A service company inspects steel lighting and sign poles, and builds its own field equipment. Today its people go up by ladder or lift truck. It wants a pole climbing inspection robot: a tethered machine that goes up a round pole, gets past the brackets on it, carries sensors to the steel and can cross to a neighbouring pole.

The crew lifts the robot to the pole by hand and must be able to work its hold from the robot itself. A fault aloft must never let it drop. The company does its own repairs and wants few kinds of spare drive.

The ground box exists. It supplies power and a CAN bus, and its safety relay has a second 44 V output that opens after a delay.

The maker has a general machine shop and sheet-metal shop. Its usual suppliers cover casting, forging, welding, printing, plastics and rubber moulding, gears, grinding, finishing and electronics.

| Subject | Target or limit |
|---|---|
| Volume | 20 a year |
| Poles | steel pipe to JIS G 3444: 89.1, 101.6 and 114.3 mm |
| Brackets to pass | up to 400 mm along the pole, standing out 100 mm |
| Crossing | to a parallel pole up to 1,200 mm away between centres, straight behind the robot or up to 30° aside |
| Payload | 1 kg of sensors, besides the tether |
| Mass | at most 23 kg without tether |
| Holding | any pose on a dry pole (friction 0.5); plain climbing on a damp one (0.25) |
| Supply | 44 V DC, 550 W |
| Loss of power | stays where it is; can be taken off the pole without current |
| Stop | category 1 to IEC 60204-1 |
| Weather | dry days, with a passing shower |

**Design reasoning**

**Getting past a bracket**

A carriage with sprung rollers would climb plain pole faster, but it can't pass a 400 mm bracket or leave for another pole. So I take a biped: two grippers joined by an arm, one holding while the other moves.

In the arm's own plane the free gripper must reach a height and a distance from the pole, and stand square to it. That takes three parallel pitch joints. With two, the palm couldn't be pressed home squarely at every height. A roll joint at each end turns that plane: one lays the arm level for a pole to the side, the other sets the jaws upright again.

The links are 350 mm between axes, so two holds can stand up to 700 mm apart. At worst a bracket faces the outer side of the holding gripper, where the camera boss reaches 137 mm from the roll axis, and the other gripper lands with its inner side, 12 mm, towards it. That asks 400 + 137 + 12 = 549 mm. With the elbow at its limit of 110° the holds are 402 mm apart, so a plain climbing step gains about 300 mm.

**What one hold must carry**

Straight out, the robot spans 1,393 mm between pole centres. I estimate 19 kg. The moment at the pole is then (19 × 0.70 + 1 × 1.39) × 9.81 = 144 N m, and I reckon with 173 N m, which covers the ramp of a stop and some growth in mass. For the first pitch joint I estimate 89 N m. Either end can be the base, so all five joints get this rating. That also gives the company one spare joint instead of five.

**A joint that works from either end**

A motor inside the link with bevel gears would make a slimmer elbow, but it adds a gear stage and its play. A planetary reducer has play too: 10 arc minutes over 1.05 m is 3 mm at the palm. I put a frameless motor on the axis, behind a 160:1 strain wave set. The motor's 0.8 N m × 160 is 128 N m, and I count 93 N m after losses. The reducer is rated at 108 N m mean and 176 N m peak, so I limit the drive to 150 N m.

The rest of the load path must stand the brake, which holds 1.3 × 160 = 208 N m. The reducer itself may see 314 N m as a momentary peak, by its catalogue. Twelve M3 screws hold the circular spline: 12 × 3.5 kN × 0.15 × 38 mm = 239 N m. The flexspline is clamped on both faces by eight M5 screws: 8 × 10 kN × 0.15 × 15.5 mm × 2 = 372 N m. One crossed roller ring carries the output. A tilting moment of 130 N m loads it with about 2 × 130 / 0.078 = 3.3 kN, to be checked against the supplier's static rating.

The housings are turned, with the seats that must agree bored in one chucking. Output hub and cable tube are reamed together for their pins and stay a pair.

**Shutting on the pole**

Each gripper has one worm between two bronze wheels, so both jaws close evenly from one motor. Two motors would have to be kept in step. One jaw is a single finger and the other a pair 47 mm apart, so they can pass each other behind the pole. At full torque each jaw gives 200 N m. The push on the pole has a lever of 125 mm, which makes 1,600 N.

The fingers touch only 22° behind the pole's side. Rubber with a friction above tan 22° = 0.40 won't slide there, so the jaws can't be trusted to draw the palm in. The arm presses it home, and two force cells under the palm's vee confirm it before the other gripper may open.

The worm's lead angle is 5.7°, which vibration could undo. A brake in the gear motor therefore gives 20 N m at the worm. The jaws push back with 8.9 kN × 15 mm × tan 4° = 9 N m if the mesh friction falls to 0.03.

The fingers also carry the robot across their flats. With 460 N along the pole, the single finger's webs beside its first 15 mm hole, 4 and 5 mm wide and 8 thick, see about 380 MPa in bending, and the grip adds about 230. That uses up 7075 aluminium. I cut them from 450 HB wear steel by laser and drill the holes afterwards, so that heat doesn't soften the webs. This steel yields at about 1,200 MPa. The pair's lever sees more than the webs, about 710 MPa at its neck. As every step brings the full grip, the fatigue life of fingers and lever has to be worked out before release. Linings and palm pads are pressed rubber, with 1.5° of draft.

The worm wheels are throated so that they touch the worm along a line. At 80 a year they are ball-milled gap by gap.

**Skeleton, covers and wiring**

A load-bearing shell would need tools or thick walls. I separate the jobs: milled 7075 frames carry the load, and covers of sintered PA12 keep off rain and hands. With the arm level, the links bend flatwise. The lower frame's elbow plate is thin beside its cable slot, 39 × 8 mm. About 50 N m there gives 50,000 / (39 × 8² / 6) = 120 MPa, a quarter of what 7075-T6 yields at. Sintering needs no draft or tool, so drums, bosses and seams go where the joints want them, with walls of 2 to 2.5 mm.

The harness runs through the joints, in a liner with a 10 mm bore. Its plugs are 7 × 5 mm, 8.6 across the corners, so finished lengths pass through. All seven driver boards are one kind, fitted with the sockets that each place needs; a spare joint's board gets the full set. The tether's socket sits in a metal anchor on the upper frame, so the cover takes none of its pull. The brakes and gate supplies hang on the relay's delayed output: the drives ramp to rest in 0.4 s, and after 0.5 s the brakes fall in on standing rotors.

Each joint is closed and run in on the bench, then screwed into its link or wrist. The grippers are built on their bulkheads. The wrists follow, with the harness fed through, then the covers of wrists and links, and last the grippers with their shells. For service, the covers come off and a joint is exchanged whole.

**Against the brief**

- Volume: every process suits 20 a year; not costed.
- Poles: met. The jaws take 80 to 120 mm, and 89.1 to 114.3 are asked.
- Brackets: met, 549 mm needed and 700 available. To swing round the 100 mm that a bracket stands out, the open fingers, which reach about 310 mm from the roll joint's face, put the free wrist 266 mm further out than the holding one. That takes √(549² + 266²) = 610 mm of the same 700.
- Crossing: met for reach. A pole 30° aside lies 916 mm from the first pitch axis, and the arm reaches 1,047.
- Payload: to be tested. 89 N m against 93 rated is a thin margin, which the tether's weight at the elbow can use up: the 4 N m left carry 4 / (0.35 × 9.81) = 1.2 kg of it. The company must still say how tall its poles are, so that the hanging weight can be worked out. If it is more, the joints need a stronger motor or the arm must get lighter.
- Mass: 19 kg estimated, to be weighed.
- Holding: to be tested. I estimate that one gripper holds 241 N m dry and 132 damp. Plain climbing asks about 70, so that should work damp. Stretching out damp would not, so from every start the controller allows plain climbing only, until the crew sets it for a dry pole.
- Supply: met only with a limit in the controller. Five joints at full load and speed would draw 5 × 2.7 A × 44 V = 594 W, before brakes and grippers. So the controller holds the current of all drives together to 10.9 A. At the ground box's 44 V that is 480 W, with the tether's loss in it. Brakes and gate supplies take up to 1.2 A × 44 V = 53 W more, and the boards 4 W, which makes 537 W.
- Loss of power: not yet met while the robot moves, since a cut tether can then break the grip, as told under the stop. At rest it should stay where it is; that and taking it off are to be tested. All seven brakes are spring-applied, and a long hex bit through the shell's vent, in a cordless driver, winds the jaws open; 30° takes about 250 turns. The joint brakes have no hand release, so someone must secure the robot first. Each link frame has a steel eye for that, 126 mm from its wrist's axis on the side away from the handle, and both must be roped taut before the jaws let go. Hung by the elbow alone, it would swing round. If one rope suddenly takes all 20 kg, it pulls with 2 × 20 × 9.81 = 392 N, 25 mm above the frame. The eye's M10 thread then sees 392 × 25 / 53 = 185 MPa, a quarter of what quenched and tempered 42CrMo4 yields at.
- Stop: designed as category 1, to be tested. A cut tether still drops the brakes at speed, with up to 208 N m at a joint and more at the pole. That can be more than even a dry grip holds, so the rule that no fault may drop the robot isn't yet shown to be kept. The robot must carry a buffer that feeds drives and brakes through the ramp, and no longer, and takes up what the slowing joints give back; its size has to be worked out, and its weight loads the joints. If one board dies alone, its brake still falls at speed, so tests must set a joint speed that the grip survives.
- Weather: to be tested in a shower. The finger windows are open, so this is no wet-weather machine.

A switch box beside each handle opens and closes the near gripper, so the crew can set the robot on the pole. The handles stand 62 mm over the frame, which leaves 41 mm over the link; bows 14 mm lower would leave 27, which is tight for a gloved hand. With the elbow folded to 110° the two bows clear each other by 8 mm, so they can't be much higher. The 80 mm between their legs are still tight for a glove, and a slip drops 19 kg on someone's feet. So the bows must be longer, and the switch boxes must make room. Where the boxes go has to be worked out, and elbow and wrists may then fold towards the bows only as far as they clear. The bows are to be tried with gloves.

**What could still bring it down**

The buffer and the longer bows aren't yet in the model that follows. Both hold up its release, and so does the fatigue life of fingers and lever, which is still to be worked out.

design.py (build123d, millimetres) builds the pieces and their assembly, and ends with product, the parts list, where each made piece names the folder of its shop programs. Its other words: bodies: what moves as one, the first standing still; joins: how the copies of a body hold; joints: a tree, each at 0 in the pose drawn; stops: copies that meet at the end of a range; couples: gears, screws, belts and cables; cables: drawn only; order: each copy with the way it comes from, and how far; show: about six seconds of the product at work; stands: false if it is held, hung or bolted down; mounted: what a wall, door or bench holds; yearly: how many are made in a year; spec: the ratings, loads, sizes and flows of such a product; drives: what moves each axis; tools: tool points with their payload; tolerances: datums, sizes and fits that matter, by piece. Part 1 of 4:

FILE: design.py
"""Pole climbing inspection robot: gripper, roll, three pitch joints, roll, gripper."""

import functools
import math

from build123d import *


# ---------------------------------------------------------------- skeleton and pose
POLE_D, POLE_WALL, POLE_LENGTH = 114.3, 3.5, 1300
GRIP_HEIGHT = 250  # lower roll axis above the ground
LINK = 350  # pitch axis to pitch axis
ROLL_FACE = 146  # pitch axis to the output face of the roll joint
WRIST_FACE, ELBOW_FACE = -37, -22  # output faces of the pitch joints, from the middle plane
LOWER_PITCH, ELBOW_PITCH, UPPER_PITCH, UPPER_ROLL, UPPER_OPEN = 65.5, 48, 68, 177, 30
PITCH_RANGE, ROLL_RANGE, JAW_RANGE = 110, 180, (-14, 38)  # jaws, from stop to stop: 0 is shut on the pole, -12 on a pipe of 80

# ---------------------------------------------------------------- screws and fits
PITCH = {2.5: 0.45, 3: 0.5, 4: 0.7, 5: 0.8, 10: 1.5}
CLEARANCE = {2.5: 2.9, 3: 3.4, 4: 4.5, 5: 5.5}
CAP_HEAD = {2.5: (4.5, 2), 3: (5.5, 2.5), 4: (7, 3), 5: (8.5, 4)}  # ISO 4762: across, key
BUTTON_HEAD = {2.5: (4.7, 1.4, 1.5), 3: (5.7, 1.65, 2), 4: (7.6, 2.2, 2.5), 5: (9.5, 2.75, 3)}  # ISO 7380: across, high, key
TAPPING_PILOT, SMALL_PILOT = 2.3, 1.7  # for screws of 2.9 and 2.2 in nylon
SUNK_HEAD = 2.24  # ISO 10642: the head is this many times the thread
PLAY, TIGHT, SNUG = 0.04, 0.02, 0.01  # on pilots and bonded seats, on press fits, and on bearing seats (k5, N7), which shoulders back
CLOSE = 0.01  # most play of the reducer's pilots, each finished to the measured size of its mate
# Two of them lie between wave generator and circular spline, and four between flexspline and circular spline: they leave these 0.01 and 0.02 off centre at most.
# Screws in the drives are of grade 12.9, and those that rain reaches are stainless; all that go into metal are set with thread locker, which also seals their holes.
LEAD, EDGE = 0.5, 0.3  # lead-in chamfer, broken edge
CORNER_R = 5.5  # inside corners of milled pieces


def circle_of(count, across, start=0):
    """A bolt circle."""
    return [polar(across / 2, start + 360 * k / count) for k in range(count)]


def polar(radius, angle, centre=(0, 0)):
    return centre[0] + radius * math.cos(math.radians(angle)), centre[1] + radius * math.sin(math.radians(angle))


def seats_of(bearing, in_bore=SNUG):
    """Diameters of the shaft and of the bore that take a bearing."""
    return bearing[0] + SNUG, bearing[1] - in_bore


def both_sides(*points):
    return [(x, side * y) for x, y in points for side in (1, -1)]


# ---------------------------------------------------------------- joint unit: z runs back from the output face
JOINT_D, BARREL_D = 98, 84
NOSE_Z, FLANGE_Z, BARREL_Z, BACK_Z = 10, 42, 48, 65
RING_T, PLATE_T = 10, 8  # what is screwed to the housing, and to the output
MOUNT_CIRCLE = 92
MOUNT_HOLES = circle_of(12, MOUNT_CIRCLE, 15)
CASE_SCREWS, CASE_SINK, CASE_THREAD = circle_of(3, 91), (5.3, 2.8), 8  # hold the two housings together while the unit is out of the robot; sunk to DIN 974
CASE_DOWEL, CASE_DOWEL_D, CASE_DOWEL_DEEP = polar(MOUNT_CIRCLE / 2, 180), 3, 6  # clocks both housings, and the unit in its ring
RIM_SCREWS, RIM_SCREW_Z, RIM_THREAD = (90, 270), 28, (3.7, 4.4)  # for a wrist's drum; degrees round the nose; tapped, drilled
ROLLER_ID, ROLLER_OD, ROLLER_W, ROLLER_Z = 70, 86, 8, 14  # crossed roller ring RA7008
SPACER_BORE, SHIM_T, NIP = 82.1, 0.5, 0.03  # the shim is picked for each joint, so that the roller ring's outer race is nipped as the housings meet
SEAL_ID, SEAL_OD, SEAL_W, SEAL_SQUEEZE = 74, 82, 3.5, 0.15  # lip and rim are 1 thick
SPIGOT_D, SPIGOT_H, HUB_WEB, HUB_END, HUB_BORE = 42, 3, 7, 26.4, 66  # web and bore leave the cup the room that its catalogue asks: 1.5 and 66
OUTPUT_HOLES, DOWEL_D, DOWEL_AT = circle_of(8, 56, 22.5), 4, (28, 0)
NUT_D, NUT_PITCH, NUT_RELIEF, NUT_SLOT = 76, 0.75, (20.8, 22.4, 68.8), (5, 1.4)  # relief: from, to, root; slot: wide, deep; set with thread locker
GEAR_RATIO = 160  # strain wave set CSF-25-160-2A: 85 across, cup 34 long; its hollow cam, pilot and holes are ordered to suit
CUP_D, CUP_L, CUP_BOSS_D, CUP_BORE, CUP_Z, CUP_BOSS_H = 62, 34, 40, 20, 6, 3
CUP_HOLES, CUP_PILOT_Z = circle_of(8, 31), 0.5  # the cable tube's pilot runs through the cup, and into the hub as far as this
CUP_PINS, CUP_PIN, CUP_PIN_DEEP = circle_of(4, 33, 22.5), (4, 16), 8  # they tie the tube's flange to the hub, so that both faces of the cup grip: 370 N m, against the brake's 208
PIN_ROOM = 0.15  # round the pins in flexspline and circular spline: their pilots alone centre them, their screws carry the torque, and the pins back the screws up
SPLINE_D, SPLINE_W, SPLINE_PILOT, SPLINE_STEPS, SPLINE_LIP = 85, 10, 82, (2, 3.5), 3  # the spacer guides its front step, the motor housing's lip centres the other
SPLINE_CIRCLE, SPLINE_DOWEL, SPLINE_DOWEL_DEEP = 76, (3, 10), 6
SPLINE_HOLES, SPLINE_DOWELS = circle_of(12, SPLINE_CIRCLE), circle_of(2, SPLINE_CIRCLE, 75)  # twelve screws of 3.5 kN hold 240 N m at a friction of 0.15
CAM_Z, CAM_T, CAM_FLANGE_D = 30, 5, 43
CAM_HOLES = circle_of(4, 36.5, 45)
END_SHIELD_D, END_SHIELD_RIM, END_SHIELD_WEB, END_SHIELD_BOSS, END_SHIELD_BORE = 71, 66, (41, 42.5), 42, 34.6  # the web stands 1 from the flexspline and 1 from the winding
STATOR_D, STATOR_Z, STACK, WINDING_BORE, WINDING_D, WINDING_H = 69, 46, 13, 55, 65, 2.5  # the rated 93 N m ask under 15 kPa of the air gap, which a shut motor gives for long
WINDING_ROOM, WINDING_FLOOR = (WINDING_BORE - 1, WINDING_D + 2), 62.5  # the potted winding ends in a groove of the housing's back wall, outside the brake's screws
ROTOR_D, ROTOR_BORE, ROTOR_Z, ROTOR_L, ROTOR_HUB_D = 50, 30, STATOR_Z, STACK, 33
ROTOR_RIM, ROTOR_WEB = 44, 3  # bore of the ring that carries the magnets; the web between it and the hub
FRONT_BEARING, FRONT_BEARING_Z, FRONT_SHOULDER = (30, 37, 4), 42, 32  # 6706, sealed
REAR_BEARING, REAR_BEARING_Z = (20, 32, 7), 60.5  # 6804
FRONT_JOURNAL, FRONT_BORE = seats_of(FRONT_BEARING)
(REAR_JOURNAL, REAR_BORE), END_FLOAT = seats_of(REAR_BEARING, -SNUG), 0.25  # the outer ring slides, so that the end shield can't jam the rotor; the cam's thrust moves it from one shoulder to the other
TUBE_SEAL, TUBE_TRACK_END = (15, 24, 5), 36.5  # in the shaft's nose: it keeps the grease from brake and code rings
DISC_FLATS, FLATS_PLAY, DISC_HUB_Z, FLATS_RUN = 18, 0.2, 71.5, 1  # the brake disc floats on the shaft's flats, which run on past its hub by more than the rotor floats
SHAFT_BORE, SHAFT_HOLLOW, SHAFT_TAIL, SHAFT_FLATS, SHAFT_FLATS_Z, SHAFT_END = 15.5, (22, 53), 19, DISC_FLATS - FLATS_PLAY, DISC_HUB_Z - FLATS_RUN, 79  # hollow: across, to; the end stands 1 from the output's code ring
TUBE_D, TUBE_BORE, TUBE_END = 14.5, 12, 82
FAST_SEAT, SLOW_SEAT = (17.5, 76.5), (13.6, 80)  # across, shoulder: the code rings slide on by hand, are bonded with a removable retaining compound, and are pulled off by their rims
LINER_D, LINER_BORE, LINER_COLLAR, COLLAR_END = 11.9, 10, 15, 2.5
BRAKE_D, BRAKE_H, BRAKE_PILOT, BRAKE_PILOT_H, BRAKE_SINK, BRAKE_DISC = 56, 14, 38, 4, 2.5, (8.5, 10.5)
BRAKE_HOLES = circle_of(3, 49, 60)
BOARD_D, BOARD_BORE, BOARD_T, POST_H = 83, 34, 1.6, 16  # the board stands 2 over the brake
BOARD_HOLES, BOARD_HOLE_D, POST_THREAD = circle_of(3, 74, 45), 3.2, 8.5
ENCODER_D, ENCODER_T, ENCODER_NOTCH = 40, 2, (12, 16)  # notch: from this radius, wide; it leaves the tube socket's plugs 10 of stroke
CAPACITOR, CAPACITOR_R, CAPACITORS_AT = (8, 10.2), 35.5, (302, 64)  # both cans hang under the board, beside the brake
LEAD_D, LEAD_SLOT, LEAD_R, LEAD_AT = 3, (12, 5), 30.7, 250  # the motor's plug, 9 x 4.5, passes the slot; a split grommet then shuts it
SOCKET_R, TOP_SOCKET_R, SENSOR_SOCKET_R = 29, 22, 18  # inner ends of the sockets under the board, of the one on it, and of the grippers' small ones
SOCKETS = {"link": 0, "tether": 90, "brake": 130, "tube": 180, "motor": 210, "signal": 328}  # degrees round the board; these plugs go in radially
SENSOR_SOCKETS = {"inner force": 70, "probe": 125, "camera": 180, "outer force": 275, "jaw": 332}  # these go in square to the board
BUS_PLUG, SIGNAL_PLUG, MOTOR_PLUG, BRAKE_PLUG, SENSOR_PLUG = (12, 15, 6), (12, 9, 4.5), (10, 11, 6), (9, 6, 5), (3.5, 7.5, 7)  # mated: radial, across, high
SPLINE_END, BOARD_Z = CUP_Z + CUP_L, BACK_Z + POST_H
SPLINE_Z, ROLLER_END, CUP_FLOOR = SPLINE_END - SPLINE_W, ROLLER_Z + ROLLER_W, CUP_Z + CUP_BOSS_H
SPACER_END, LIP_Z, REAR_BEARING_END = SPLINE_Z + SPLINE_STEPS[0], SPLINE_END - SPLINE_LIP, REAR_BEARING_Z + REAR_BEARING[2]

# Turned outlines, (radius, z) or (radius, z, chamfer)
MOTOR_HOUSING = [
    (END_SHIELD_D / 2 - TIGHT / 2, SPLINE_END, EDGE), (SPLINE_PILOT / 2 + CLOSE / 2, SPLINE_END), (SPLINE_PILOT / 2 + CLOSE / 2, LIP_Z, LEAD),
    (ROLLER_OD / 2 - CLOSE / 2, LIP_Z, LEAD), (ROLLER_OD / 2 - CLOSE / 2, FLANGE_Z),
    (JOINT_D / 2, FLANGE_Z, 0.3), (JOINT_D / 2, BARREL_Z, 0.3), (BARREL_D / 2 - PLAY / 2, BARREL_Z), (BARREL_D / 2 - PLAY / 2, BACK_Z, 1),
    (BRAKE_PILOT / 2 - PLAY / 2, BACK_Z), (BRAKE_PILOT / 2 - PLAY / 2, BACK_Z + BRAKE_PILOT_H, LEAD), (14, BACK_Z + BRAKE_PILOT_H),
    (14, REAR_BEARING_END + END_FLOAT), (REAR_BORE / 2, REAR_BEARING_END + END_FLOAT), (REAR_BORE / 2, REAR_BEARING_Z, LEAD),
    (WINDING_ROOM[1] / 2, REAR_BEARING_Z), (WINDING_ROOM[1] / 2, STATOR_Z + STACK), (STATOR_D / 2 + PLAY / 2, STATOR_Z + STACK),
    (STATOR_D / 2 + PLAY / 2, END_SHIELD_WEB[1], EDGE), (END_SHIELD_D / 2 - TIGHT / 2, END_SHIELD_WEB[1])]
END_SHIELD = [
    (END_SHIELD_BORE / 2, END_SHIELD_WEB[0]), (END_SHIELD_RIM / 2, END_SHIELD_WEB[0]), (END_SHIELD_RIM / 2, SPLINE_END + 0.1), (END_SHIELD_D / 2, SPLINE_END + 0.1),
    (END_SHIELD_D / 2, END_SHIELD_WEB[1], EDGE), (END_SHIELD_BOSS / 2, END_SHIELD_WEB[1]), (END_SHIELD_BOSS / 2, ROTOR_Z, EDGE),
    (FRONT_BORE / 2, ROTOR_Z, EDGE), (FRONT_BORE / 2, FRONT_BEARING_Z), (END_SHIELD_BORE / 2, FRONT_BEARING_Z)]
BEARING_HOUSING = [
    (SEAL_OD / 2, NOSE_Z, LEAD), (JOINT_D / 2, NOSE_Z, 1.5), (JOINT_D / 2, FLANGE_Z, 0.3), (ROLLER_OD / 2, FLANGE_Z, LEAD),
    (ROLLER_OD / 2, ROLLER_Z), (SEAL_OD / 2, ROLLER_Z)]
OUTPUT_HUB = [
    (TUBE_BORE / 2, -SPIGOT_H, 1.5), (SPIGOT_D / 2 - PLAY / 2, -SPIGOT_H, LEAD), (SPIGOT_D / 2 - PLAY / 2, 0), (SEAL_ID / 2, 0, 1),
    (SEAL_ID / 2, ROLLER_Z), (ROLLER_ID / 2, ROLLER_Z), (ROLLER_ID / 2, HUB_END, 0.6), (HUB_BORE / 2, HUB_END, 0.3), (HUB_BORE / 2, HUB_WEB),
    (CUP_BOSS_D / 2 + 0.5, HUB_WEB, 0.3), (CUP_BOSS_D / 2 + 0.5, CUP_Z), (CUP_BORE / 2, CUP_Z, EDGE), (CUP_BORE / 2, CUP_PILOT_Z), (TUBE_BORE / 2, CUP_PILOT_Z)]
RING_NUT = [(ROLLER_ID / 2, ROLLER_END), (NUT_D / 2, ROLLER_END, 0.3), (NUT_D / 2, HUB_END, 0.3), (ROLLER_ID / 2, HUB_END)]
SPACER_RING = [
    (SPACER_BORE / 2, ROLLER_END + SHIM_T), (ROLLER_OD / 2 - 0.05, ROLLER_END + SHIM_T, LEAD), (ROLLER_OD / 2 - 0.05, SPACER_END, 0.3), (SPACER_BORE / 2, SPACER_END, EDGE)]
CABLE_TUBE = [
    (TUBE_BORE / 2, COLLAR_END), (LINER_COLLAR / 2 + 0.25, COLLAR_END), (LINER_COLLAR / 2 + 0.25, CUP_PILOT_Z + 0.5, EDGE),
    (CUP_BORE / 2 - CLOSE / 2, CUP_PILOT_Z + 0.5, LEAD), (CUP_BORE / 2 - CLOSE / 2, CUP_FLOOR), (CUP_BOSS_D / 2, CUP_FLOOR, LEAD),
    (CUP_BOSS_D / 2, CUP_FLOOR + PLATE_T, LEAD), (TUBE_SEAL[0] / 2, CUP_FLOOR + PLATE_T),
    (TUBE_SEAL[0] / 2, TUBE_TRACK_END), (TUBE_D / 2, TUBE_TRACK_END + 1), (TUBE_D / 2, SLOW_SEAT[1]), (SLOW_SEAT[0] / 2 - PLAY / 2, SLOW_SEAT[1]),
    (SLOW_SEAT[0] / 2 - PLAY / 2, TUBE_END, EDGE), (TUBE_BORE / 2, TUBE_END, EDGE)]
TUBE_LINER = [
    (LINER_BORE / 2, -SPIGOT_H, EDGE), (LINER_D / 2, -SPIGOT_H, EDGE), (LINER_D / 2, CUP_PILOT_Z + 0.2), (LINER_COLLAR / 2, CUP_PILOT_Z + 0.2, EDGE), (LINER_COLLAR / 2, COLLAR_END - 0.2, EDGE),
    (LINER_D / 2, COLLAR_END - 0.2), (LINER_D / 2, TUBE_END, EDGE), (LINER_BORE / 2, TUBE_END, EDGE)]
CAM_SEAT = ROTOR_BORE - CLOSE
ROTOR_SHAFT = [
    (TUBE_SEAL[1] / 2, CAM_Z, LEAD), (CAM_SEAT / 2, CAM_Z, LEAD), (CAM_SEAT / 2, CAM_Z + CAM_T), (CAM_FLANGE_D / 2, CAM_Z + CAM_T, 0.3), (CAM_FLANGE_D / 2, SPLINE_END, 0.3),
    (FRONT_SHOULDER / 2, SPLINE_END), (FRONT_SHOULDER / 2, FRONT_BEARING_Z), (FRONT_JOURNAL / 2, FRONT_BEARING_Z), (FRONT_JOURNAL / 2, ROTOR_Z),
    (ROTOR_BORE / 2 - PLAY / 2, ROTOR_Z), (ROTOR_BORE / 2 - PLAY / 2, ROTOR_Z + ROTOR_L, LEAD),
    (11.5, ROTOR_Z + ROTOR_L), (11.5, REAR_BEARING_Z), (REAR_JOURNAL / 2, REAR_BEARING_Z), (REAR_JOURNAL / 2, REAR_BEARING_END, 0.3),
    (SHAFT_TAIL / 2 - PLAY / 2, REAR_BEARING_END), (SHAFT_TAIL / 2 - PLAY / 2, FAST_SEAT[1]), (FAST_SEAT[0] / 2 - PLAY / 2, FAST_SEAT[1]),
    (FAST_SEAT[0] / 2 - PLAY / 2, SHAFT_END, EDGE), (SHAFT_BORE / 2, SHAFT_END), (SHAFT_BORE / 2, SHAFT_HOLLOW[1], LEAD),
    (SHAFT_HOLLOW[0] / 2, SHAFT_HOLLOW[1]), (SHAFT_HOLLOW[0] / 2, CAM_Z + TUBE_SEAL[2]), (TUBE_SEAL[1] / 2, CAM_Z + TUBE_SEAL[2])]

# ---------------------------------------------------------------- links: x from the lower joint up, y to the handle, z along the pitch axes
LINK_DEPTH, LINK_WIDTH, LINK_BEVEL, LINK_WALL = 74, 66, 9, 2.5
SEAM = 0.4  # between two covers
LOWER_SEAM, UPPER_SEAM = 178, 167
DRUM_D, DRUM_WALL, DRUM_NEAR, DRUM_FAR, ELBOW_FAR, DRUM_SEAT = 104, 2, -18, 55, 70, 2
WRIST_GUSSET, ELBOW_GUSSET = (46, 48, 104), (58, 63, 116)  # wide, top, foot: they blend each drum into its link's far side
CAP_RIM, CAP_CROWN, DISC_D, DISC_T = -63, -70, 46, 1.5
DISC_SCREWS = both_sides((0, 18.5))
VEE_TIP = 56.5  # the near covers end in a vee, which clears the wrist's arm
LOWER_END, UPPER_END, SCOOP = 61, 56, (95, 5)  # the covers stop short of the other link's drum
SHIELD_R, SHIELD_T, SHIELD_SPAN = 59, 7, (55, 160)
POD_Z, STOP_AT, TETHER_AT, START_AT = 48, (122, 63), (90, 61), (57, 64)
POD_R, POD_SPAN, POD_PANEL = 59, (42, 140), 2.5
POD_FITTINGS = [(STOP_AT, 16), (TETHER_AT, 16), (START_AT, 12)]  # place, thread
NUT_WELL, THREAD_FLAT = {16: 26, 12: 20.5}, 7.3  # wells that take a box spanner; the M16 fittings are keyed by a flat, so far from their axis
ANCHOR_W, ANCHOR_Y, ANCHOR_SOLE, ANCHOR_BOSS = 24, (52, 56.5), 25, 19  # the tether's socket is held by a bracket on the elbow's ring, not by the drum
ANCHOR_FLAT, ANCHOR_FOOT, ANCHOR_SCREW_X, ANCHOR_SINK = 48, (26.5, 35), 6, (8.2, 2.2)  # sink: across, deep
ANCHOR_HOOD, ANCHOR_ROOM = (60, 17), 0.3  # the drum over it: radius, degrees to each side
BOOT_D, BOOT_START, BOOT_BEND, BOOT_TURN, BOOT_TAIL = 10, 15, 27, 95, 40  # the tether's sleeve bends down and runs on
BOOT_WAY = polar(1, 90 - BOOT_TURN)
BOOT_END = polar(BOOT_TAIL, 90 - BOOT_TURN, polar(BOOT_BEND, 180 - BOOT_TURN, (BOOT_BEND, BOOT_START)))
HANDLE_POSTS, HANDLE_H, HANDLE_LEG, HANDLE_BAR, HANDLE_W, HANDLE_BEVEL, HANDLE_SEAT = (126, 218), 62, 12, 9, 20, 8, 21  # at this height the bows clear each other by 8 as the elbow folds to its limit
BOX_X, BOX_Z, BOX_SIZE, BOX_TOP, BOX_SINK = 237, -10, (24, 44), 66, 1
BOX_SCREWS, BOX_BUTTONS = (BOX_X - 7.5, BOX_X + 7.5), (BOX_Z - 11, BOX_Z + 11)
BOX_RIBS, BOX_PLUG = (5, 5.5, 2.5, 0.8), 7  # grooves between the ribs: how many, pitch, wide, deep
BOSS_D, BOSS_BORE, BOSS_FLOOR = 10, 6.5, 2.5
BEAM_W, BEAM_T, CHORD, BRACE, BLEND_R, BEAM_THREAD = 50, 30, 3.5, 3, 12, 12  # frames
TRUSS = [(76, 120, 2), (132, 212, 3)]  # from, to, windows
LOWER_ROOT, LOWER_ROOT_Z, LOWER_BEAM_END, LOWER_PLATE_START, CABLE_SLOT = 262, (-26, -3), 280, 292, (250, 312, 11)
UPPER_ROOT, UPPER_ROOT_Z, UPPER_BEAM_START = 68, 3, 86
OUTPUT_PLATE_D = 70
EYE_AT, EYE_SCREW, EYE_NECK, EYE_HEAD = (126, -1), (10, 16), (16, 18), (26, 10, 14, 25)  # rope eyes: from the wrist's axis, and z; thread and its depth; neck, and its way through the covers; ball, flats, bore, height
NEAR_WRIST, NEAR_ELBOW, SCREW_Y, COVER_THREAD = 68, 66, 15, 7  # cover screws, from the nearest axis
LOWER_NEAR_SCREWS = {"wrist": (both_sides((NEAR_WRIST, SCREW_Y)), -BEAM_T / 2), "elbow": (both_sides((LINK - NEAR_ELBOW, SCREW_Y)), LOWER_ROOT_Z[0])}
UPPER_NEAR_SCREWS = {"wrist": (both_sides((LINK - NEAR_WRIST, SCREW_Y)), -BEAM_T / 2), "elbow": ([(NEAR_ELBOW, SCREW_Y)], UPPER_ROOT_Z)}
FAR_SCREWS = [both_sides((x, SCREW_Y)) for x in HANDLE_POSTS]
DRUM_SCREW = 150  # on the elbow's drum, degrees from the link
DRUM_PAD, CAP_SCREW_Z = 7, -17.5  # the screws of the wrists' drums and of the elbow's cap stand proud, on the side of the handles
CAP_LUG, CAP_LUG_TOP = 10, -13  # the cap's screw goes into a square post on the lower frame
WRIST_RING_Z, ELBOW_RING_Z = WRIST_FACE + BARREL_Z, ELBOW_FACE + BARREL_Z

# ---------------------------------------------------------------- wrists: x along the roll axis, z along the pitch axis
WRIST_D, WRIST_WALL, WRIST_END, WRIST_BEVEL = 125, 2, -54, (-64, 38)  # bevel: x at the barrel, radius at the end
ARM_INNER, ARM_CROWN = -19, (-10, 52, 51)  # the crown falls from this x to that x and radius
BAND_FROM, BAND_TO, BAND_WALL = -136, -117, 2
BAND_SCREWS, BAND_SEAT, BAND_SINK = [polar(55, 90 + angle) for angle in (45, -45)], -130, 3.5
WRIST_SCREW_X, WRIST_SCREW_Y = (-93, -35), 26
WRIST_WINDOW = (36, -8, 0.8)  # in the barrel's end: radius, near edge, depth; it has a floor against the rain
ARM_W, ARM_T, ARM_STEP, ARM_RELIEF_END, ARM_WINDOW, RING_CORNER_D = 68, 12, -26, -52, (-82, -56, 18), 120  # bracket
ROLL_RING_X, ARM_OUTER = BARREL_Z - ROLL_FACE, WRIST_FACE - ARM_T
WRIST_SCREWS = {-1: [(x, WRIST_SCREW_Y) for x in WRIST_SCREW_X], 1: [(WRIST_SCREW_X[0], WRIST_SCREW_Y)]}  # near and far side of one half
ROLL_MOUNT_HOLES = [p for p in MOUNT_HOLES if p[0] < 40]  # the arm stands over the other two

# ---------------------------------------------------------------- grippers: x from the roll's output face to the pole, z to the other gripper
SHELL_ROWS = [  # x, half width, outer crown, outer edge, inner edge, inner crown, height of the rib
    (-14, 66, -96, -75, -7, 9, 0.5), (22, 88, -104, -80, -5, 12, 1), (58, 102, -108, -87, -4, 12, 2),
    (98, 110, -107, -91, -5, 12, 3), (142, 110, -101, -92, -9, 8, 3.5)]
SHELL_BACK, SHELL_FRONT, SHELL_WALL, SHELL_BEVEL, SHELL_CORNER, RIB_W = -8.5, 139, 2, 24, (90, 80), (40, 58)
JAW_Z, PIVOT = -59, (90, 60)
SHELL_SEAM, SEAM_R = [(-18, -43), (22, -43), (64, JAW_Z), (152, JAW_Z)], 80
SHELL_VENT = (48, -82, -62)  # a hex key goes through it to the gear motor's shaft
OUTER_SHELL_SCREWS, INNER_SHELL_SCREWS = both_sides((4, 45)), both_sides((70, 68), (22, 46))
TURRET, TURRET_TOP = (8, 62, 56), (20, 60, 36, -137)  # camera boss: from, to, wide, and its top
POD = (40, SHELL_FRONT, 50, 32)  # probe housing: from, to, wide, top
PROBE_Z, CAMERA_Z, PROBE_L, CAMERA_L = 19, -123, 30, 20
PALM_BACK, PALM_FRONT, PALM_W, PALM_Z, PALM_CORNER, PAD_T = 130, 140, 60, (-102, 5), (10, 4), 4
VEE, VEE_FLOOR, PAD_WEB = 25, 27, 1.5  # the palm's flanks centre the pole and take the roll moment off the fingers
FORCE_CELL, FORCE_AT, FORCE_LEAD = (12, 3), {"outer force": (21, -91), "inner force": (-21, -5)}, 8  # one under each end of the pad
CELL_BUTTON, LEAF_T, LEAF_X, LEAF_Y, LEAF_R = (4, 0.5), 3, (-6, 52), (-8.5, 7.5), 3  # each cell props a leaf of the flank; about the cell, x to the palm's middle, y to the vee's floor
LEAF_ROOT, LEAF_GAP, LEAF_SCREWS, LEAF_THREAD = 36, 0.3, [(40, 1), (48, 1)], 6
SQUEEZE = 0.4  # pad and linings, of 90 Shore A, give so much to a light grip, and 1.3 to the full 1600 N
FINGER_R, FINGER_W, FINGER_HOLE, FINGER_FROM, FINGER_STEP, FINGER_HOLES = 150, 23, 15, -12.5, 10, 8
SINGLE_T, PAIR_T, PAIR_SPAN, ROOT_W = 8, 5, 47, 28
EAR, EAR_D, TIP_SPACER_D = 24, 21, 8
LINING_T, LINING_W, LINING_SPAN, TIE_HOLES, TIE_T, TIE_W = 4, 11, (-6, 59), (1, 3, 5, 7), 0.6, 2.4
LIP_H, TIE_SINK, DRAFT = 3.5, 1.2, 1.5  # the lining is a channel that sits astride its finger, with the ties sunk below its face
CONTACT = 22  # degrees behind the side of the pole
MODULE, WHEEL_TEETH, WHEEL_W, WHEEL_WEB, WHEEL_RIM_R, BACKLASH, WORM_D = 3, 30, 22, 15, 33.5, 0.2, 30  # worm gear
WHEEL_GAPS, WHEEL_HUB_D, LEVER_R = range(-4, 4), 30, 32  # the sector begins and ends in a gap
WHEEL_PIN_R, WHEEL_SCREW_ANGLE, STOP_PIN, STOP_GROOVE = 24, 30, (8, 45), (8.4, 4.5)  # the pin drives the lever, and its ends run in grooves of both plates
WORM_FROM, WORM_TO, WORM_NECK, WORM_STUB, WORM_STUB_FROM, KEY = 72, 108, 21, 14, 33.5, (5, 20, 35)  # key: wide, long, from
KEYS_AT, KEYWAY = (0, 180), (3, 2.3)  # deep in shaft and hub, to DIN 6885; at the peak of 28 N m the two keys bear with 90 MPa
GEARMOTOR = (-4, 27, 53, 43, 56, 26)  # back, step, face, motor across, gear across, pilot
GEARMOTOR_HOLES, PILOT_H, OUTPUT_D = both_sides((15, 14), (-15, 14)), 2, 22
BULKHEAD_T, BULKHEAD_W, BULKHEAD_SPAN, BULKHEAD_FLANGE, BULKHEAD_DOWEL_Y, BULKHEAD_SCREW_Y = 10, 36, 71, 7, 24, 31
PALM_BOSS, PALM_BOSS_W, PALM_SINK, PALM_SCREW_Y, NOSE_W = 122, 44, 5.4, 8, 36
THRUST_BEARING, END_PLAY = (15, 35, 11.75), 0.03  # 30202; a shim behind the cup sets the worm's end play
CAGE_ROOM = (30, 2)  # across, deep: what the 30202 asks for its cage behind the cup, where a puller also takes hold
TAIL_BUSH, TAIL_FLANGE = (15, 21, 7), (27, 3)  # ISO 4379 F: bore, outside, length under the flange; the flange across, thick
(THRUST_JOURNAL, THRUST_BORE), TAIL_JOURNAL, TAIL_BORE = seats_of(THRUST_BEARING, 0.025), TAIL_BUSH[0] - PLAY, TAIL_BUSH[1] - TIGHT
CHASSIS_GAP, CHASSIS_T, CHASSIS_EAR, MOTOR_WINDOW, END_THREAD, END_DOWEL = 38, 8, 38, 46, 13, 7
TOP_LEGS, BOTTOM_LEGS, TOP_POCKET, BOTTOM_POCKET, POCKET_FLOOR = (44, 104), (50, 76), (68, 98, 52), (68, 110, 48), 2  # to, wide; from, to, wide
BRACKET_T, BRACKET_W, BRACKET_FOOT, BRACKET_RIM, BRACKET_HOLES, HEAD_STEP = 14, 100, 70, 2.5, (36, -64, 16), -35
JAW_SEAT, JAW_BORE, JAW_COLLAR, BUSH_D, BUSH_FLANGE, JAW_FLOAT = 18, 12, 25, 20, (26, 1), 0.1
COLLAR_SEAT = (26, 7.5)  # across, over the underside: the levers are faced under the shaft's collar, so that the rolled plate's thickness can't take up the float
JAW_SENSOR, JAW_SENSOR_PITCH, MAGNET_D, MAGNET_H = (36, 18, 5), 29, 14, 6  # over the single finger's shaft
BOARD_X, BOARD_TURN = 68, 45  # the board lies on its back, so that its sockets are on top
GRIP_POSTS = [polar(math.hypot(x, y), BOARD_TURN - math.degrees(math.atan2(y, x)), (BOARD_X, 0)) for x, y in BOARD_HOLES]
JAW_SENSOR_HOLES = [(PIVOT[0], PIVOT[1] + side * JAW_SENSOR_PITCH / 2) for side in (1, -1)]
LUG_Z, LUG_SIZE, LUG_SINK = -97.5, 10, 7.3  # the outer shell is screwed to the back of the palm
VEE_SLOPE, VEE_COS = math.tan(math.radians(VEE)), math.cos(math.radians(VEE))
VEE_APEX = PALM_FRONT - VEE_FLOOR / 2 * VEE_SLOPE
POLE_X = VEE_APEX + (PAD_T - SQUEEZE + POLE_D / 2) / VEE_COS
LEVER_TOP = JAW_Z + SINGLE_T / 2
WHEEL_Z = LEVER_TOP - SINGLE_T - WHEEL_WEB
WORM_Z, COLLAR_Z = WHEEL_Z + WHEEL_W / 2, WHEEL_Z + WHEEL_WEB + COLLAR_SEAT[1]
TOP_Z, BOTTOM_Z = WORM_Z + CHASSIS_GAP / 2, WORM_Z - CHASSIS_GAP / 2  # inner faces of the two plates
TOP_MID, BOTTOM_MID, DECK_Z = TOP_Z + CHASSIS_T / 2, BOTTOM_Z - CHASSIS_T / 2, TOP_Z + CHASSIS_T
BULKHEAD_X = GEARMOTOR[2]
BULKHEAD_DOWELS, BULKHEAD_SCREWS = (both_sides((BULKHEAD_X + BULKHEAD_T / 2, y)) for y in (BULKHEAD_DOWEL_Y, BULKHEAD_SCREW_Y))
BRACKET_SCREWS, BRACKET_DOWELS = [(y, TOP_MID) for y in (38, -38)] + [(y, BOTTOM_MID) for y in (28.5, -28.5)], [(y, TOP_MID) for y in (28.5, -28.5)]
PALM_SCREWS, PALM_DOWELS = ([(y, z) for z in (TOP_MID, BOTTOM_MID) for y in ys] for ys in ((PALM_SCREW_Y, -PALM_SCREW_Y), (0,)))
LUG_SCREWS = [(0, LUG_Z)]
PALM_HOLES = [(PALM_SCREWS, CLEARANCE[5], 9.5, PALM_SINK), (LUG_SCREWS, 3.2, 6.2, LUG_SINK)]  # places, hole, counterbore and its depth
WORM_LEAD, HOB_R = math.pi * MODULE, WORM_D / 2 + 1.25 * MODULE
FLANK, WORM_ROOT, KEY_FLOOR = math.tan(math.radians(20)), WORM_D / 2 - 1.25 * MODULE, WORM_STUB / 2 - KEYWAY[0]
WHEEL_R, TOOTH = MODULE * WHEEL_TEETH / 2, 360 / WHEEL_TEETH
GAP_ANGLES = [(k + 0.25) * TOOTH for k in WHEEL_GAPS]  # with the gaps a quarter pitch off the middle, one wheel serves both sides of the worm
TAIL_SEAT = BULKHEAD_X + BULKHEAD_T
SECTOR_AT = -90 - sum(JAW_RANGE) / 2  # the sector faces the worm at half stroke
LINING_R, LINING_AT = FINGER_R - FINGER_W / 2 - LINING_T, sum(LINING_SPAN) / 2
FINGER_CENTRE = polar(POLE_D / 2 - SQUEEZE - LINING_R, 90 - CONTACT, (POLE_X - PIVOT[0], -PIVOT[1]))  # from the pivot


def on_finger(angle, offset=0):
    """A point beside the finger's centre line, at an angle from its crest."""
    return polar(FINGER_R + offset, 90 - angle, FINGER_CENTRE)


FINGER_ANGLES = [FINGER_FROM + FINGER_STEP * k for k in range(FINGER_HOLES)]
ROOT_FROM, ROOT_TO = -23.5, -7
NECK_R = 25  # inside the neck of both levers
ROOT_HOLES = [on_finger(FINGER_FROM, 7), on_finger(FINGER_FROM, -7), on_finger(FINGER_FROM - 8, -5)]
ROOT_PINS, ROOT_PIN = [on_finger(-9.3), on_finger(-21, 7)], (6, 50)  # 32 apart, they carry the pair's 148 N m without play, with 5.4 kN at most
SPARE_HOLES = [on_finger(FINGER_FROM - 7, offset) for offset in (6, -6)]
BEARS_AT, BEARS_WAY = on_finger(CONTACT, -FINGER_W / 2), (*polar(1, 90 - CONTACT), 0)  # where the pole presses on a finger
TIP_HOLE = on_finger(FINGER_ANGLES[-1] + 1, EAR)
WHEEL_SCREWS, WHEEL_PIN = [polar(WHEEL_PIN_R, side * WHEEL_SCREW_ANGLE) for side in (1, -1)], (WHEEL_PIN_R, 0)
LEVER_SCREWS = [polar(WHEEL_PIN_R, SECTOR_AT + side * WHEEL_SCREW_ANGLE) for side in (1, -1)]
LEVER_PIN, LEVER_BORE = polar(WHEEL_PIN_R, SECTOR_AT), JAW_SEAT + 0.1
BLOCK_T = (PAIR_SPAN - PAIR_T - SINGLE_T) / 2
STUB_END, TAIL_SHOULDER, WORM_END = TAIL_SEAT - TAIL_BUSH[2] - 0.5, TAIL_SEAT + TAIL_FLANGE[1] + END_PLAY, PALM_BOSS + 11
WORM = [
    (0, WORM_STUB_FROM), (WORM_STUB / 2 - PLAY / 2, WORM_STUB_FROM, LEAD), (WORM_STUB / 2 - PLAY / 2, STUB_END),
    (TAIL_JOURNAL / 2, STUB_END + LEAD), (TAIL_JOURNAL / 2, TAIL_SHOULDER), (WORM_NECK / 2, TAIL_SHOULDER),
    (WORM_NECK / 2, WORM_FROM, 0.7), (WORM_D / 2 + MODULE, WORM_FROM, MODULE), (WORM_D / 2 + MODULE, WORM_TO, MODULE), (WORM_NECK / 2, WORM_TO, 0.7),
    (WORM_NECK / 2, PALM_BOSS), (THRUST_JOURNAL / 2, PALM_BOSS), (THRUST_JOURNAL / 2, WORM_END, LEAD), (0, WORM_END)]
JAW_JOURNAL, JAW_ENDS = JAW_SEAT - PLAY, (BOTTOM_Z - CHASSIS_T + 0.5, DECK_Z - 0.5)
JAW_THRUST = (BOTTOM_Z + BUSH_FLANGE[1] + JAW_FLOAT, TOP_Z - BUSH_FLANGE[1] - JAW_FLOAT)  # faces that run on the bushes' flanges
JAW_SHAFT = [
    (JAW_BORE / 2, JAW_ENDS[0]), (JAW_JOURNAL / 2, JAW_ENDS[0], LEAD), (JAW_JOURNAL / 2, WHEEL_Z - 1), (JAW_SEAT / 2 + TIGHT, WHEEL_Z), (JAW_SEAT / 2 + TIGHT, COLLAR_Z),
    (JAW_COLLAR / 2, COLLAR_Z, EDGE), (JAW_COLLAR / 2, JAW_THRUST[1], EDGE), (JAW_JOURNAL / 2, JAW_THRUST[1]), (JAW_JOURNAL / 2, JAW_ENDS[1], LEAD),
    (MAGNET_D / 2 + PLAY / 2, JAW_ENDS[1], LEAD), (MAGNET_D / 2 + PLAY / 2, JAW_ENDS[1] - MAGNET_H), (JAW_BORE / 2, JAW_ENDS[1] - MAGNET_H)]
JAW_SLEEVE = [(JAW_SEAT / 2 + 0.1, JAW_THRUST[0], EDGE), (JAW_COLLAR / 2, JAW_THRUST[0], EDGE), (JAW_COLLAR / 2, WHEEL_Z, EDGE), (JAW_SEAT / 2 + 0.1, WHEEL_Z, EDGE)]
TIP_SPACER = [(0, 0), (TIP_SPACER_D / 2, 0, 0.3), (TIP_SPACER_D / 2, PAIR_SPAN - PAIR_T, 0.3), (0, PAIR_SPAN - PAIR_T)]
TIP_THREAD = 10

# ================================================================ features
UP, DOWN = (Align.CENTER, Align.CENTER, Align.MIN), (Align.CENTER, Align.CENTER, Align.MAX)


def level(z, up=1):
    """A face square to z that looks up or down; x stays x."""
    return Plane((0, 0, z), (1, 0, 0), (0, 0, up))


def on_face(points, z, up=1):
    """Places at the given x and y on such a face, each looking out of it."""
    return [Pos(x, y, 0) * level(z, up).location for x, y in points]


def facing(origin, way):
    return Plane(origin, z_dir=way).location


def chamfered(outline):
    """An outline with its chamfers worked into corners."""
    corners = []
    for before, (r, z, *size), after in zip(outline[-1:] + outline, outline, outline[1:] + outline[:1]):
        for other in (before, after) if size else ():
            share = size[0] / math.dist(other[:2], (r, z))
            corners.append((r + (other[0] - r) * share, z + (other[1] - z) * share))
        if not size:
            corners.append((r, z))
    return corners


def flat(corners, plane=Plane.XY, radius=0):
    """A sketch of straight edges, with rounded corners if a radius is given."""
    with BuildSketch(plane) as sketch:
        with BuildLine():
            Polyline(*corners, close=True)
        make_face()
        if radius:
            fillet(sketch.vertices(), radius)
    return sketch.sketch


def turned(outline, mode=Mode.ADD):
    revolve(flat(chamfered(outline), Plane.XZ), Axis.Z, mode=mode)


def ring(bore, outside, start, end, mode=Mode.ADD, edge=()):
    turned([(bore / 2, start, *edge), (outside / 2, start, *edge), (outside / 2, end, *edge), (bore / 2, end, *edge)], mode)


def broken_ring(bore, outside, start, end):
    """A ring whose edges clear the radius in the corner of its seat."""
    ring(bore, outside, start, end, edge=(EDGE,))


def block(x, y, z, mode=Mode.ADD):
    """A box between two values of each coordinate."""
    with Locations((sum(x) / 2, sum(y) / 2, sum(z) / 2)):
        Box(abs(x[1] - x[0]), abs(y[1] - y[0]), abs(z[1] - z[0]), mode=mode)


def slab(sketch, start, end, mode=Mode.ADD):
    extrude(Pos(0, 0, start) * sketch, end - start, dir=(0, 0, 1), mode=mode)


def drill(places, across, depth):
    with Locations(*places):
        Cylinder(across / 2, depth, align=DOWN, mode=Mode.SUBTRACT)


def tap(places, size, depth):
    """A blind thread, drilled three pitches deeper."""
    drill(places, size, depth)
    drill(places, size - PITCH[size], depth + 3 * PITCH[size])


def dowel_hole(places, across, depth, point=118):
    """A blind hole, reamed tight, and deeper than the pin goes; it ends in the drill's point."""
    drill(places, across - TIGHT, depth + 1.5)
    with Locations(*[at * Pos(0, 0, -depth - 1.5) for at in places]):
        Cone(0, across / 2 - 0.1, (across / 2 - 0.1) / math.tan(math.radians(point / 2)), align=DOWN, mode=Mode.SUBTRACT)


def seat(places, across, depth):
    """A bore with a lead-in."""
    drill(places, across, depth)
    with Locations(*places):
        Cone(across / 2, across / 2 + LEAD, LEAD, align=DOWN, mode=Mode.SUBTRACT)


def countersink(places, size):
    with Locations(*places):
        Cone(size / 2, SUNK_HEAD * size / 2, (SUNK_HEAD - 1) * size / 2, align=DOWN, mode=Mode.SUBTRACT)


def screw_boss(places, height):
    """A cover's boss that stands on the frame at each place, still solid; sink_screws sinks the screw's head in it."""
    with Locations(*places):
        Cylinder(BOSS_D / 2, height, align=UP)


def sink_screws(places):
    with Locations(*places):
        Cylinder(CLEARANCE[3] / 2, BOSS_FLOOR, align=UP, mode=Mode.SUBTRACT)
        with Locations((0, 0, BOSS_FLOOR)):
            Cylinder(BOSS_BORE / 2, 60, align=UP, mode=Mode.SUBTRACT)


def corners_near(sketch, points, reach=1.5):
    return [v for v in sketch.vertices() if any(math.dist((v.X, v.Y), p) < reach for p in points)]


# ================================================================ joint unit, five alike
def lead_slot(squeeze=0):
    with BuildSketch() as slot:
        with Locations(polar(LEAD_R, LEAD_AT)):
            SlotOverall(LEAD_SLOT[0] + 2 * squeeze, LEAD_SLOT[1] + 2 * squeeze, rotation=LEAD_AT + 90)
    return slot.sketch


def make_motor_housing():
    with BuildPart() as housing:
        turned(MOTOR_HOUSING)
        ring(*WINDING_ROOM, REAR_BEARING_Z, WINDING_FLOOR, Mode.SUBTRACT)
        drill(on_face(MOUNT_HOLES, BARREL_Z), CLEARANCE[3], BARREL_Z - FLANGE_Z)
        drill(on_face(CASE_SCREWS, BARREL_Z), CLEARANCE[2.5], BARREL_Z - FLANGE_Z)
        drill(on_face(CASE_SCREWS, BARREL_Z), *CASE_SINK)
        drill(on_face([CASE_DOWEL], BARREL_Z), CASE_DOWEL_D + PLAY / 2, BARREL_Z - FLANGE_Z)
        drill(on_face(SPLINE_HOLES, BACK_Z), CLEARANCE[3], BACK_Z - SPLINE_END)
        dowel_hole(on_face(SPLINE_DOWELS, SPLINE_END, -1), SPLINE_DOWEL[0], SPLINE_DOWEL_DEEP, 140)
        tap(on_face(BOARD_HOLES, BACK_Z), 3, POST_THREAD)
        drill(on_face(BRAKE_HOLES, BACK_Z), 3, BACK_Z - REAR_BEARING_Z)
        slab(lead_slot(), WINDING_FLOOR, BACK_Z, Mode.SUBTRACT)
    return housing.part


def make_end_shield():
    """Carries the rotor's front bearing, and shuts the reducer's grease off from the motor; the circular spline keeps it in."""
    with BuildPart() as shield:
        turned(END_SHIELD)
    return shield.part


def on_rim(angle, z):
    """A place on the outside of a joint's housing, or of its ring."""
    return facing((*polar(JOINT_D / 2, angle), z), (*polar(1, angle), 0))


def make_bearing_housing():
    with BuildPart() as housing:
        turned(BEARING_HOUSING)
        tap(on_face(MOUNT_HOLES, FLANGE_Z), 3, RING_T)
        tap(on_face(CASE_SCREWS, FLANGE_Z), 2.5, CASE_THREAD)
        dowel_hole(on_face([CASE_DOWEL], FLANGE_Z), CASE_DOWEL_D, CASE_DOWEL_DEEP, 140)
        rim = [on_rim(angle, RIM_SCREW_Z) for angle in RIM_SCREWS]
        drill(rim, 2.5, RIM_THREAD[0])
        drill(rim, 2.5 - PITCH[2.5], RIM_THREAD[1])
    return housing.part


def make_output_hub():
    with BuildPart() as hub:
        turned(OUTPUT_HUB)
        ring(NUT_RELIEF[2], ROLLER_ID + 1, *NUT_RELIEF[:2], mode=Mode.SUBTRACT)
        drill(on_face(CUP_HOLES, CUP_Z), CLEARANCE[5], CUP_Z + SPIGOT_H)
        drill(on_face(CUP_PINS, CUP_Z), CUP_PIN[0] - TIGHT, CUP_Z + SPIGOT_H)
        drill(on_face(OUTPUT_HOLES, HUB_WEB), 5, HUB_WEB)
        drill(on_face([DOWEL_AT], HUB_WEB), DOWEL_D - TIGHT, HUB_WEB)
    return hub.part


def make_ring_nut():
    with BuildPart() as nut:
        turned(RING_NUT)
        with Locations((0, 0, HUB_END)), PolarLocations(ROLLER_ID / 2, 4):
            Box(NUT_D - ROLLER_ID + 2, *NUT_SLOT, align=DOWN, mode=Mode.SUBTRACT)
    return nut.part


def make_spacer_ring():
    with BuildPart() as spacer:
        turned(SPACER_RING)
    return spacer.part


def make_shim(bore, outside, thick):
    with BuildPart() as shim:
        ring(bore, outside, 0, thick)
    return shim.part


def make_cable_tube():
    """Centres the flexspline on the hub, clamps it there, and brings the output angle back to the encoder."""
    with BuildPart() as tube:
        turned(CABLE_TUBE)
        drill(on_face(CUP_HOLES, CUP_FLOOR + PLATE_T), 5, PLATE_T)
        drill(on_face(CUP_PINS, CUP_FLOOR + PLATE_T), CUP_PIN[0] + PLAY / 2, PLATE_T)
    return tube.part


def make_tube_liner():
    """Keeps the twisting wires off the metal; its collar is shut in between hub and tube."""
    with BuildPart() as liner:
        turned(TUBE_LINER)
    return liner.part


def make_lead_bush():
    with BuildPart() as bush:
        slab(lead_slot(SEAL_SQUEEZE), WINDING_FLOOR, BACK_Z)
        drill(on_face([polar(LEAD_R, LEAD_AT)], BACK_Z), LEAD_D + 0.2, BACK_Z - WINDING_FLOOR)
    return bush.part


def make_rotor_shaft():
    with BuildPart() as shaft:
        turned(ROTOR_SHAFT)
        drill(on_face(CAM_HOLES, SPLINE_END), 3, SPLINE_END - CAM_Z - CAM_T)
        for side in (1, -1):
            block((-SHAFT_TAIL, SHAFT_TAIL), (side * SHAFT_FLATS / 2, side * SHAFT_TAIL), (SHAFT_FLATS_Z, SHAFT_END), Mode.SUBTRACT)
    return shaft.part


def make_driver_board():
    with BuildPart() as board:
        ring(BOARD_BORE, BOARD_D, 0, BOARD_T)
        drill(on_face(BOARD_HOLES, BOARD_T), BOARD_HOLE_D, BOARD_T)
    return board.part


def make_stator():
    with BuildPart() as stator:
        broken_ring(ROTOR_D + 1, STATOR_D, STATOR_Z, STATOR_Z + STACK)
        ring(WINDING_BORE, WINDING_D, STATOR_Z - WINDING_H, STATOR_Z + STACK + WINDING_H)
    return stator.part


def make_rotor():
    with BuildPart() as rotor:
        broken_ring(ROTOR_BORE, ROTOR_HUB_D, ROTOR_Z, ROTOR_Z + ROTOR_L)
        ring(ROTOR_RIM, ROTOR_D, ROTOR_Z, ROTOR_Z + ROTOR_L)
        ring(ROTOR_HUB_D, ROTOR_RIM, ROTOR_Z + (ROTOR_L - ROTOR_WEB) / 2, ROTOR_Z + (ROTOR_L + ROTOR_WEB) / 2)
    return rotor.part

def make_circular_spline():
    with BuildPart() as spline:
        broken_ring(CUP_D + 0.4, SPLINE_PILOT, SPLINE_Z, SPLINE_END)
        ring(SPLINE_PILOT - 2, SPLINE_D, SPACER_END, SPLINE_END - SPLINE_STEPS[1])
        drill(on_face(SPLINE_HOLES, SPLINE_END), 3, SPLINE_W)
        drill(on_face(SPLINE_DOWELS, SPLINE_END), SPLINE_DOWEL[0] + PIN_ROOM, SPLINE_W)
    return spline.part


def make_flexspline():
    with BuildPart() as cup:
        turned([(CUP_BORE / 2, CUP_Z), (CUP_BOSS_D / 2, CUP_Z, EDGE), (CUP_BOSS_D / 2, CUP_FLOOR), (CUP_BORE / 2, CUP_FLOOR, EDGE)])
        ring(CUP_BOSS_D, CUP_D, CUP_FLOOR - 0.5, CUP_FLOOR)
        ring(CUP_D - 1, CUP_D, CUP_FLOOR, SPLINE_END)
        drill(on_face(CUP_HOLES, CUP_FLOOR), CLEARANCE[5], CUP_BOSS_H)
        drill(on_face(CUP_PINS, CUP_FLOOR), CUP_PIN[0] + PIN_ROOM, CUP_BOSS_H)
    return cup.part


def make_wave_generator():
    with BuildPart() as cam:
        ring(CAM_FLANGE_D + 1, CUP_D - 1.2, SPLINE_Z + 0.5, SPLINE_END - 0.5)
        broken_ring(ROTOR_BORE, CAM_FLANGE_D + 2, CAM_Z, CAM_Z + CAM_T)
        drill(on_face(CAM_HOLES, CAM_Z + CAM_T), CLEARANCE[3], CAM_T)
    return cam.part


def make_brake():
    """Magnet body, armature and end plate: springs clamp the disc unless the coil is fed."""
    with BuildPart() as brake:
        ring(25, BRAKE_D, BACK_Z, BACK_Z + BRAKE_H)
        seat(on_face([(0, 0)], BACK_Z, -1), BRAKE_PILOT, BRAKE_PILOT_H + EDGE)
        ring(0, 42, BACK_Z + BRAKE_DISC[0], BACK_Z + BRAKE_DISC[1], Mode.SUBTRACT)
        drill(on_face(BRAKE_HOLES, BACK_Z + BRAKE_H), CLEARANCE[3], BRAKE_H)
        drill(on_face(BRAKE_HOLES, BACK_Z + BRAKE_H), 6, BRAKE_SINK)
    return brake.part


def make_brake_disc():
    start, end = BACK_Z + BRAKE_DISC[0] + 0.1, BACK_Z + BRAKE_DISC[1] - 0.1
    with BuildPart() as disc:
        ring(SHAFT_TAIL, 24, DISC_HUB_Z, end)
        ring(24, 41.6, start, end)
        for side in (1, -1):
            block((-4, 4), (side * DISC_FLATS / 2, side * 10), (DISC_HUB_Z, end))
    return disc.part


def make_motor_code_ring():
    with BuildPart() as code:
        ring(FAST_SEAT[0], 24, FAST_SEAT[1], SHAFT_END)
        ring(22, 24, SHAFT_END, TUBE_END)
        ring(22, BOARD_BORE - 2, TUBE_END - 1.5, TUBE_END)
    return code.part


def make_output_code_ring():
    with BuildPart() as code:
        ring(SLOW_SEAT[0], 21, SLOW_SEAT[1], TUBE_END)
    return code.part


def make_encoder():
    """Soldered to pads on the board's top: no pin comes through over the brake."""
    (root, wide), way = ENCODER_NOTCH, SOCKETS["tube"]
    with BuildPart() as head:
        ring(TUBE_BORE + 2, ENCODER_D, 0, ENCODER_T)
        with Locations(Rot(0, 0, way)):
            block((root, ENCODER_D), (-wide / 2, wide / 2), (0, ENCODER_T), Mode.SUBTRACT)
    return head.part


def make_capacitor():
    across, high = CAPACITOR
    with BuildPart() as can:
        Box(across + 0.3, across + 0.3, 1, align=UP)
        turned([(0, 0), (across / 2, 0), (across / 2, high, LEAD), (0, high)])
    return can.part


def make_seal(bore, outside, wide):
    with BuildPart() as seal:
        lip, rim = bore - 2 * SEAL_SQUEEZE, outside + 2 * SEAL_SQUEEZE
        ring(lip, rim, 0, wide)
        ring(lip + 2, rim - 2, 1.2, wide, Mode.SUBTRACT)
    return seal.part


def make_connector(size):
    """A keyed socket with its plug in it, on the board's face; x is radial."""
    long, wide, high = size
    with BuildPart() as connector:
        block((0, long), (-wide / 2, wide / 2), (0, high - 1))
        block((long / 4, 3 * long / 4), (-1.5, 1.5), (high - 1, high))
    return connector.part


def make_bus_connector():
    """Two plugs side by side, one for power and one for signals: each passes a joint's liner with its wires on."""
    long, wide, high = BUS_PLUG
    with BuildPart() as connector:
        block((0, long), (-wide / 2, wide / 2), (0, 1))
        for side in (1, -1):
            block((0, long), (side * 0.4, side * wide / 2), (1, high))
    return connector.part


def make_board_post():
    with BuildPart() as post:
        ring(BOARD_HOLE_D, 6, 0, POST_H)
    return post.part


def race_split(bearing):
    """Where the two rings part; balls and rollers are left out."""
    return bearing[0] + (0.45 if bearing[0] in (ROLLER_ID, FRONT_BEARING[0]) else 0.32) * (bearing[1] - bearing[0])


def make_inner_ring(bearing):
    with BuildPart() as inner:
        turned([(bearing[0] / 2, 0, 0.3), (race_split(bearing) / 2, 0), (race_split(bearing) / 2, bearing[2]), (bearing[0] / 2, bearing[2], 0.3)])
    return inner.part


def make_outer_ring(bearing):
    with BuildPart() as outer:
        bore = race_split(bearing) / 2 + 0.05
        turned([(bore, 0), (bearing[1] / 2, 0, 0.3), (bearing[1] / 2, bearing[2], 0.3), (bore, bearing[2])])
    return outer.part


# ================================================================ standard parts
def hexagon(across, start, end, mode=Mode.ADD):
    slab(flat([polar(across / math.sqrt(3), 60 * k) for k in range(6)]), start, end, mode)


def make_cap_screw(size, length):
    head, key = CAP_HEAD[size]
    with BuildPart() as screw:
        turned([(0, -length), (size / 2, -length, 0.12 * size), (size / 2, 0), (head / 2, 0), (head / 2, size, 0.1 * size), (0, size)])
        hexagon(key, 0.45 * size, size, Mode.SUBTRACT)
    return screw.part


def make_button_screw(size, length):
    head, high, key = BUTTON_HEAD[size]
    with BuildPart() as screw:
        turned([(0, -length), (size / 2, -length, 0.12 * size), (size / 2, 0), (head / 2, 0), (head / 2, 0.15 * high), (0.42 * head, 0.6 * high), (0.26 * head, high), (0, high)])
        hexagon(key, 0.35 * high, high, Mode.SUBTRACT)
    return screw.part


def make_sunk_screw(size, length):
    head = SUNK_HEAD * size
    with BuildPart() as screw:
        turned([(0, -length), (size / 2, -length, 0.1 * size), (size / 2, (size - head) / 2), (head / 2, 0), (0, 0)])
        hexagon(BUTTON_HEAD[size][2], -0.45 * size, 0, Mode.SUBTRACT)
    return screw.part


def make_tapping_screw(size, length):
    head, high = round(1.9 * size, 1), round(0.83 * size, 1)
    with BuildPart() as screw:
        turned([(0, -length), (0.1 * size, -length), (size / 2, 0.8 * size - length), (size / 2, 0), (head / 2, 0), (head / 2, high, 0.3 * size), (0, high)])
    return screw.part


def make_lock_nut():
    with BuildPart() as nut:
        add(make_nut(5, 8, 4.7))
        turned([(2.5, 4.7), (3.75, 4.7), (3.75, 6.2, LEAD), (2.5, 6.2)])
    return nut.part


def make_nut(size, across, high):
    with BuildPart() as nut:
        hexagon(across, 0, high)
        ring(0, size, 0, high, Mode.SUBTRACT)
    return nut.part


def make_dowel(across, length):
    with BuildPart() as pin:
        turned([(0, 0), (across / 2, 0, 0.1 * across), (across / 2, length, 0.1 * across), (0, length)])
    return pin.part


def thread_flat(depth):
    block((THREAD_FLAT, 10), (-10, 10), (-depth, 0), Mode.SUBTRACT)


def make_button(thread, depth, cap, high):
    """A panel button: its bezel stands on z = 0."""
    with BuildPart() as button:
        ring(0, thread, -depth, 0)
        thread_flat(depth)
        turned([(0, 0), (thread / 2 + 1.5, 0), (thread / 2 + 1.5, 2), (cap / 2, 2), (cap / 2, high, 1.5), (0, high)])
    return button.part


def make_tether_socket():
    with BuildPart() as socket:
        ring(0, 16, -12, 8)
        thread_flat(12)
        ring(0, 22, 0, 2)
    return socket.part


def make_tether_plug():
    with BuildPart() as plug:
        turned([(8, 2), (10.5, 2, LEAD), (10.5, 10), (9, 11), (6.5, BOOT_START + 4), (0, BOOT_START + 4), (0, 8), (8, 8)])
        with BuildLine(Plane.XZ) as path:
            bend = JernArc((0, BOOT_START), (0, 1), BOOT_BEND, -BOOT_TURN)
            Line(bend @ 1, BOOT_END)
        with BuildSketch(level(BOOT_START)):
            Circle(BOOT_D / 2)
        sweep(path=path.line)
    return plug.part


def make_box_connector():
    with BuildPart() as connector:
        Box(BOX_PLUG, BOX_PLUG, BOX_PLUG, align=UP)
    return connector.part


def make_pole():
    with BuildPart() as pole:
        ring(POLE_D - 2 * POLE_WALL, POLE_D, 0, POLE_LENGTH)
    return pole.part
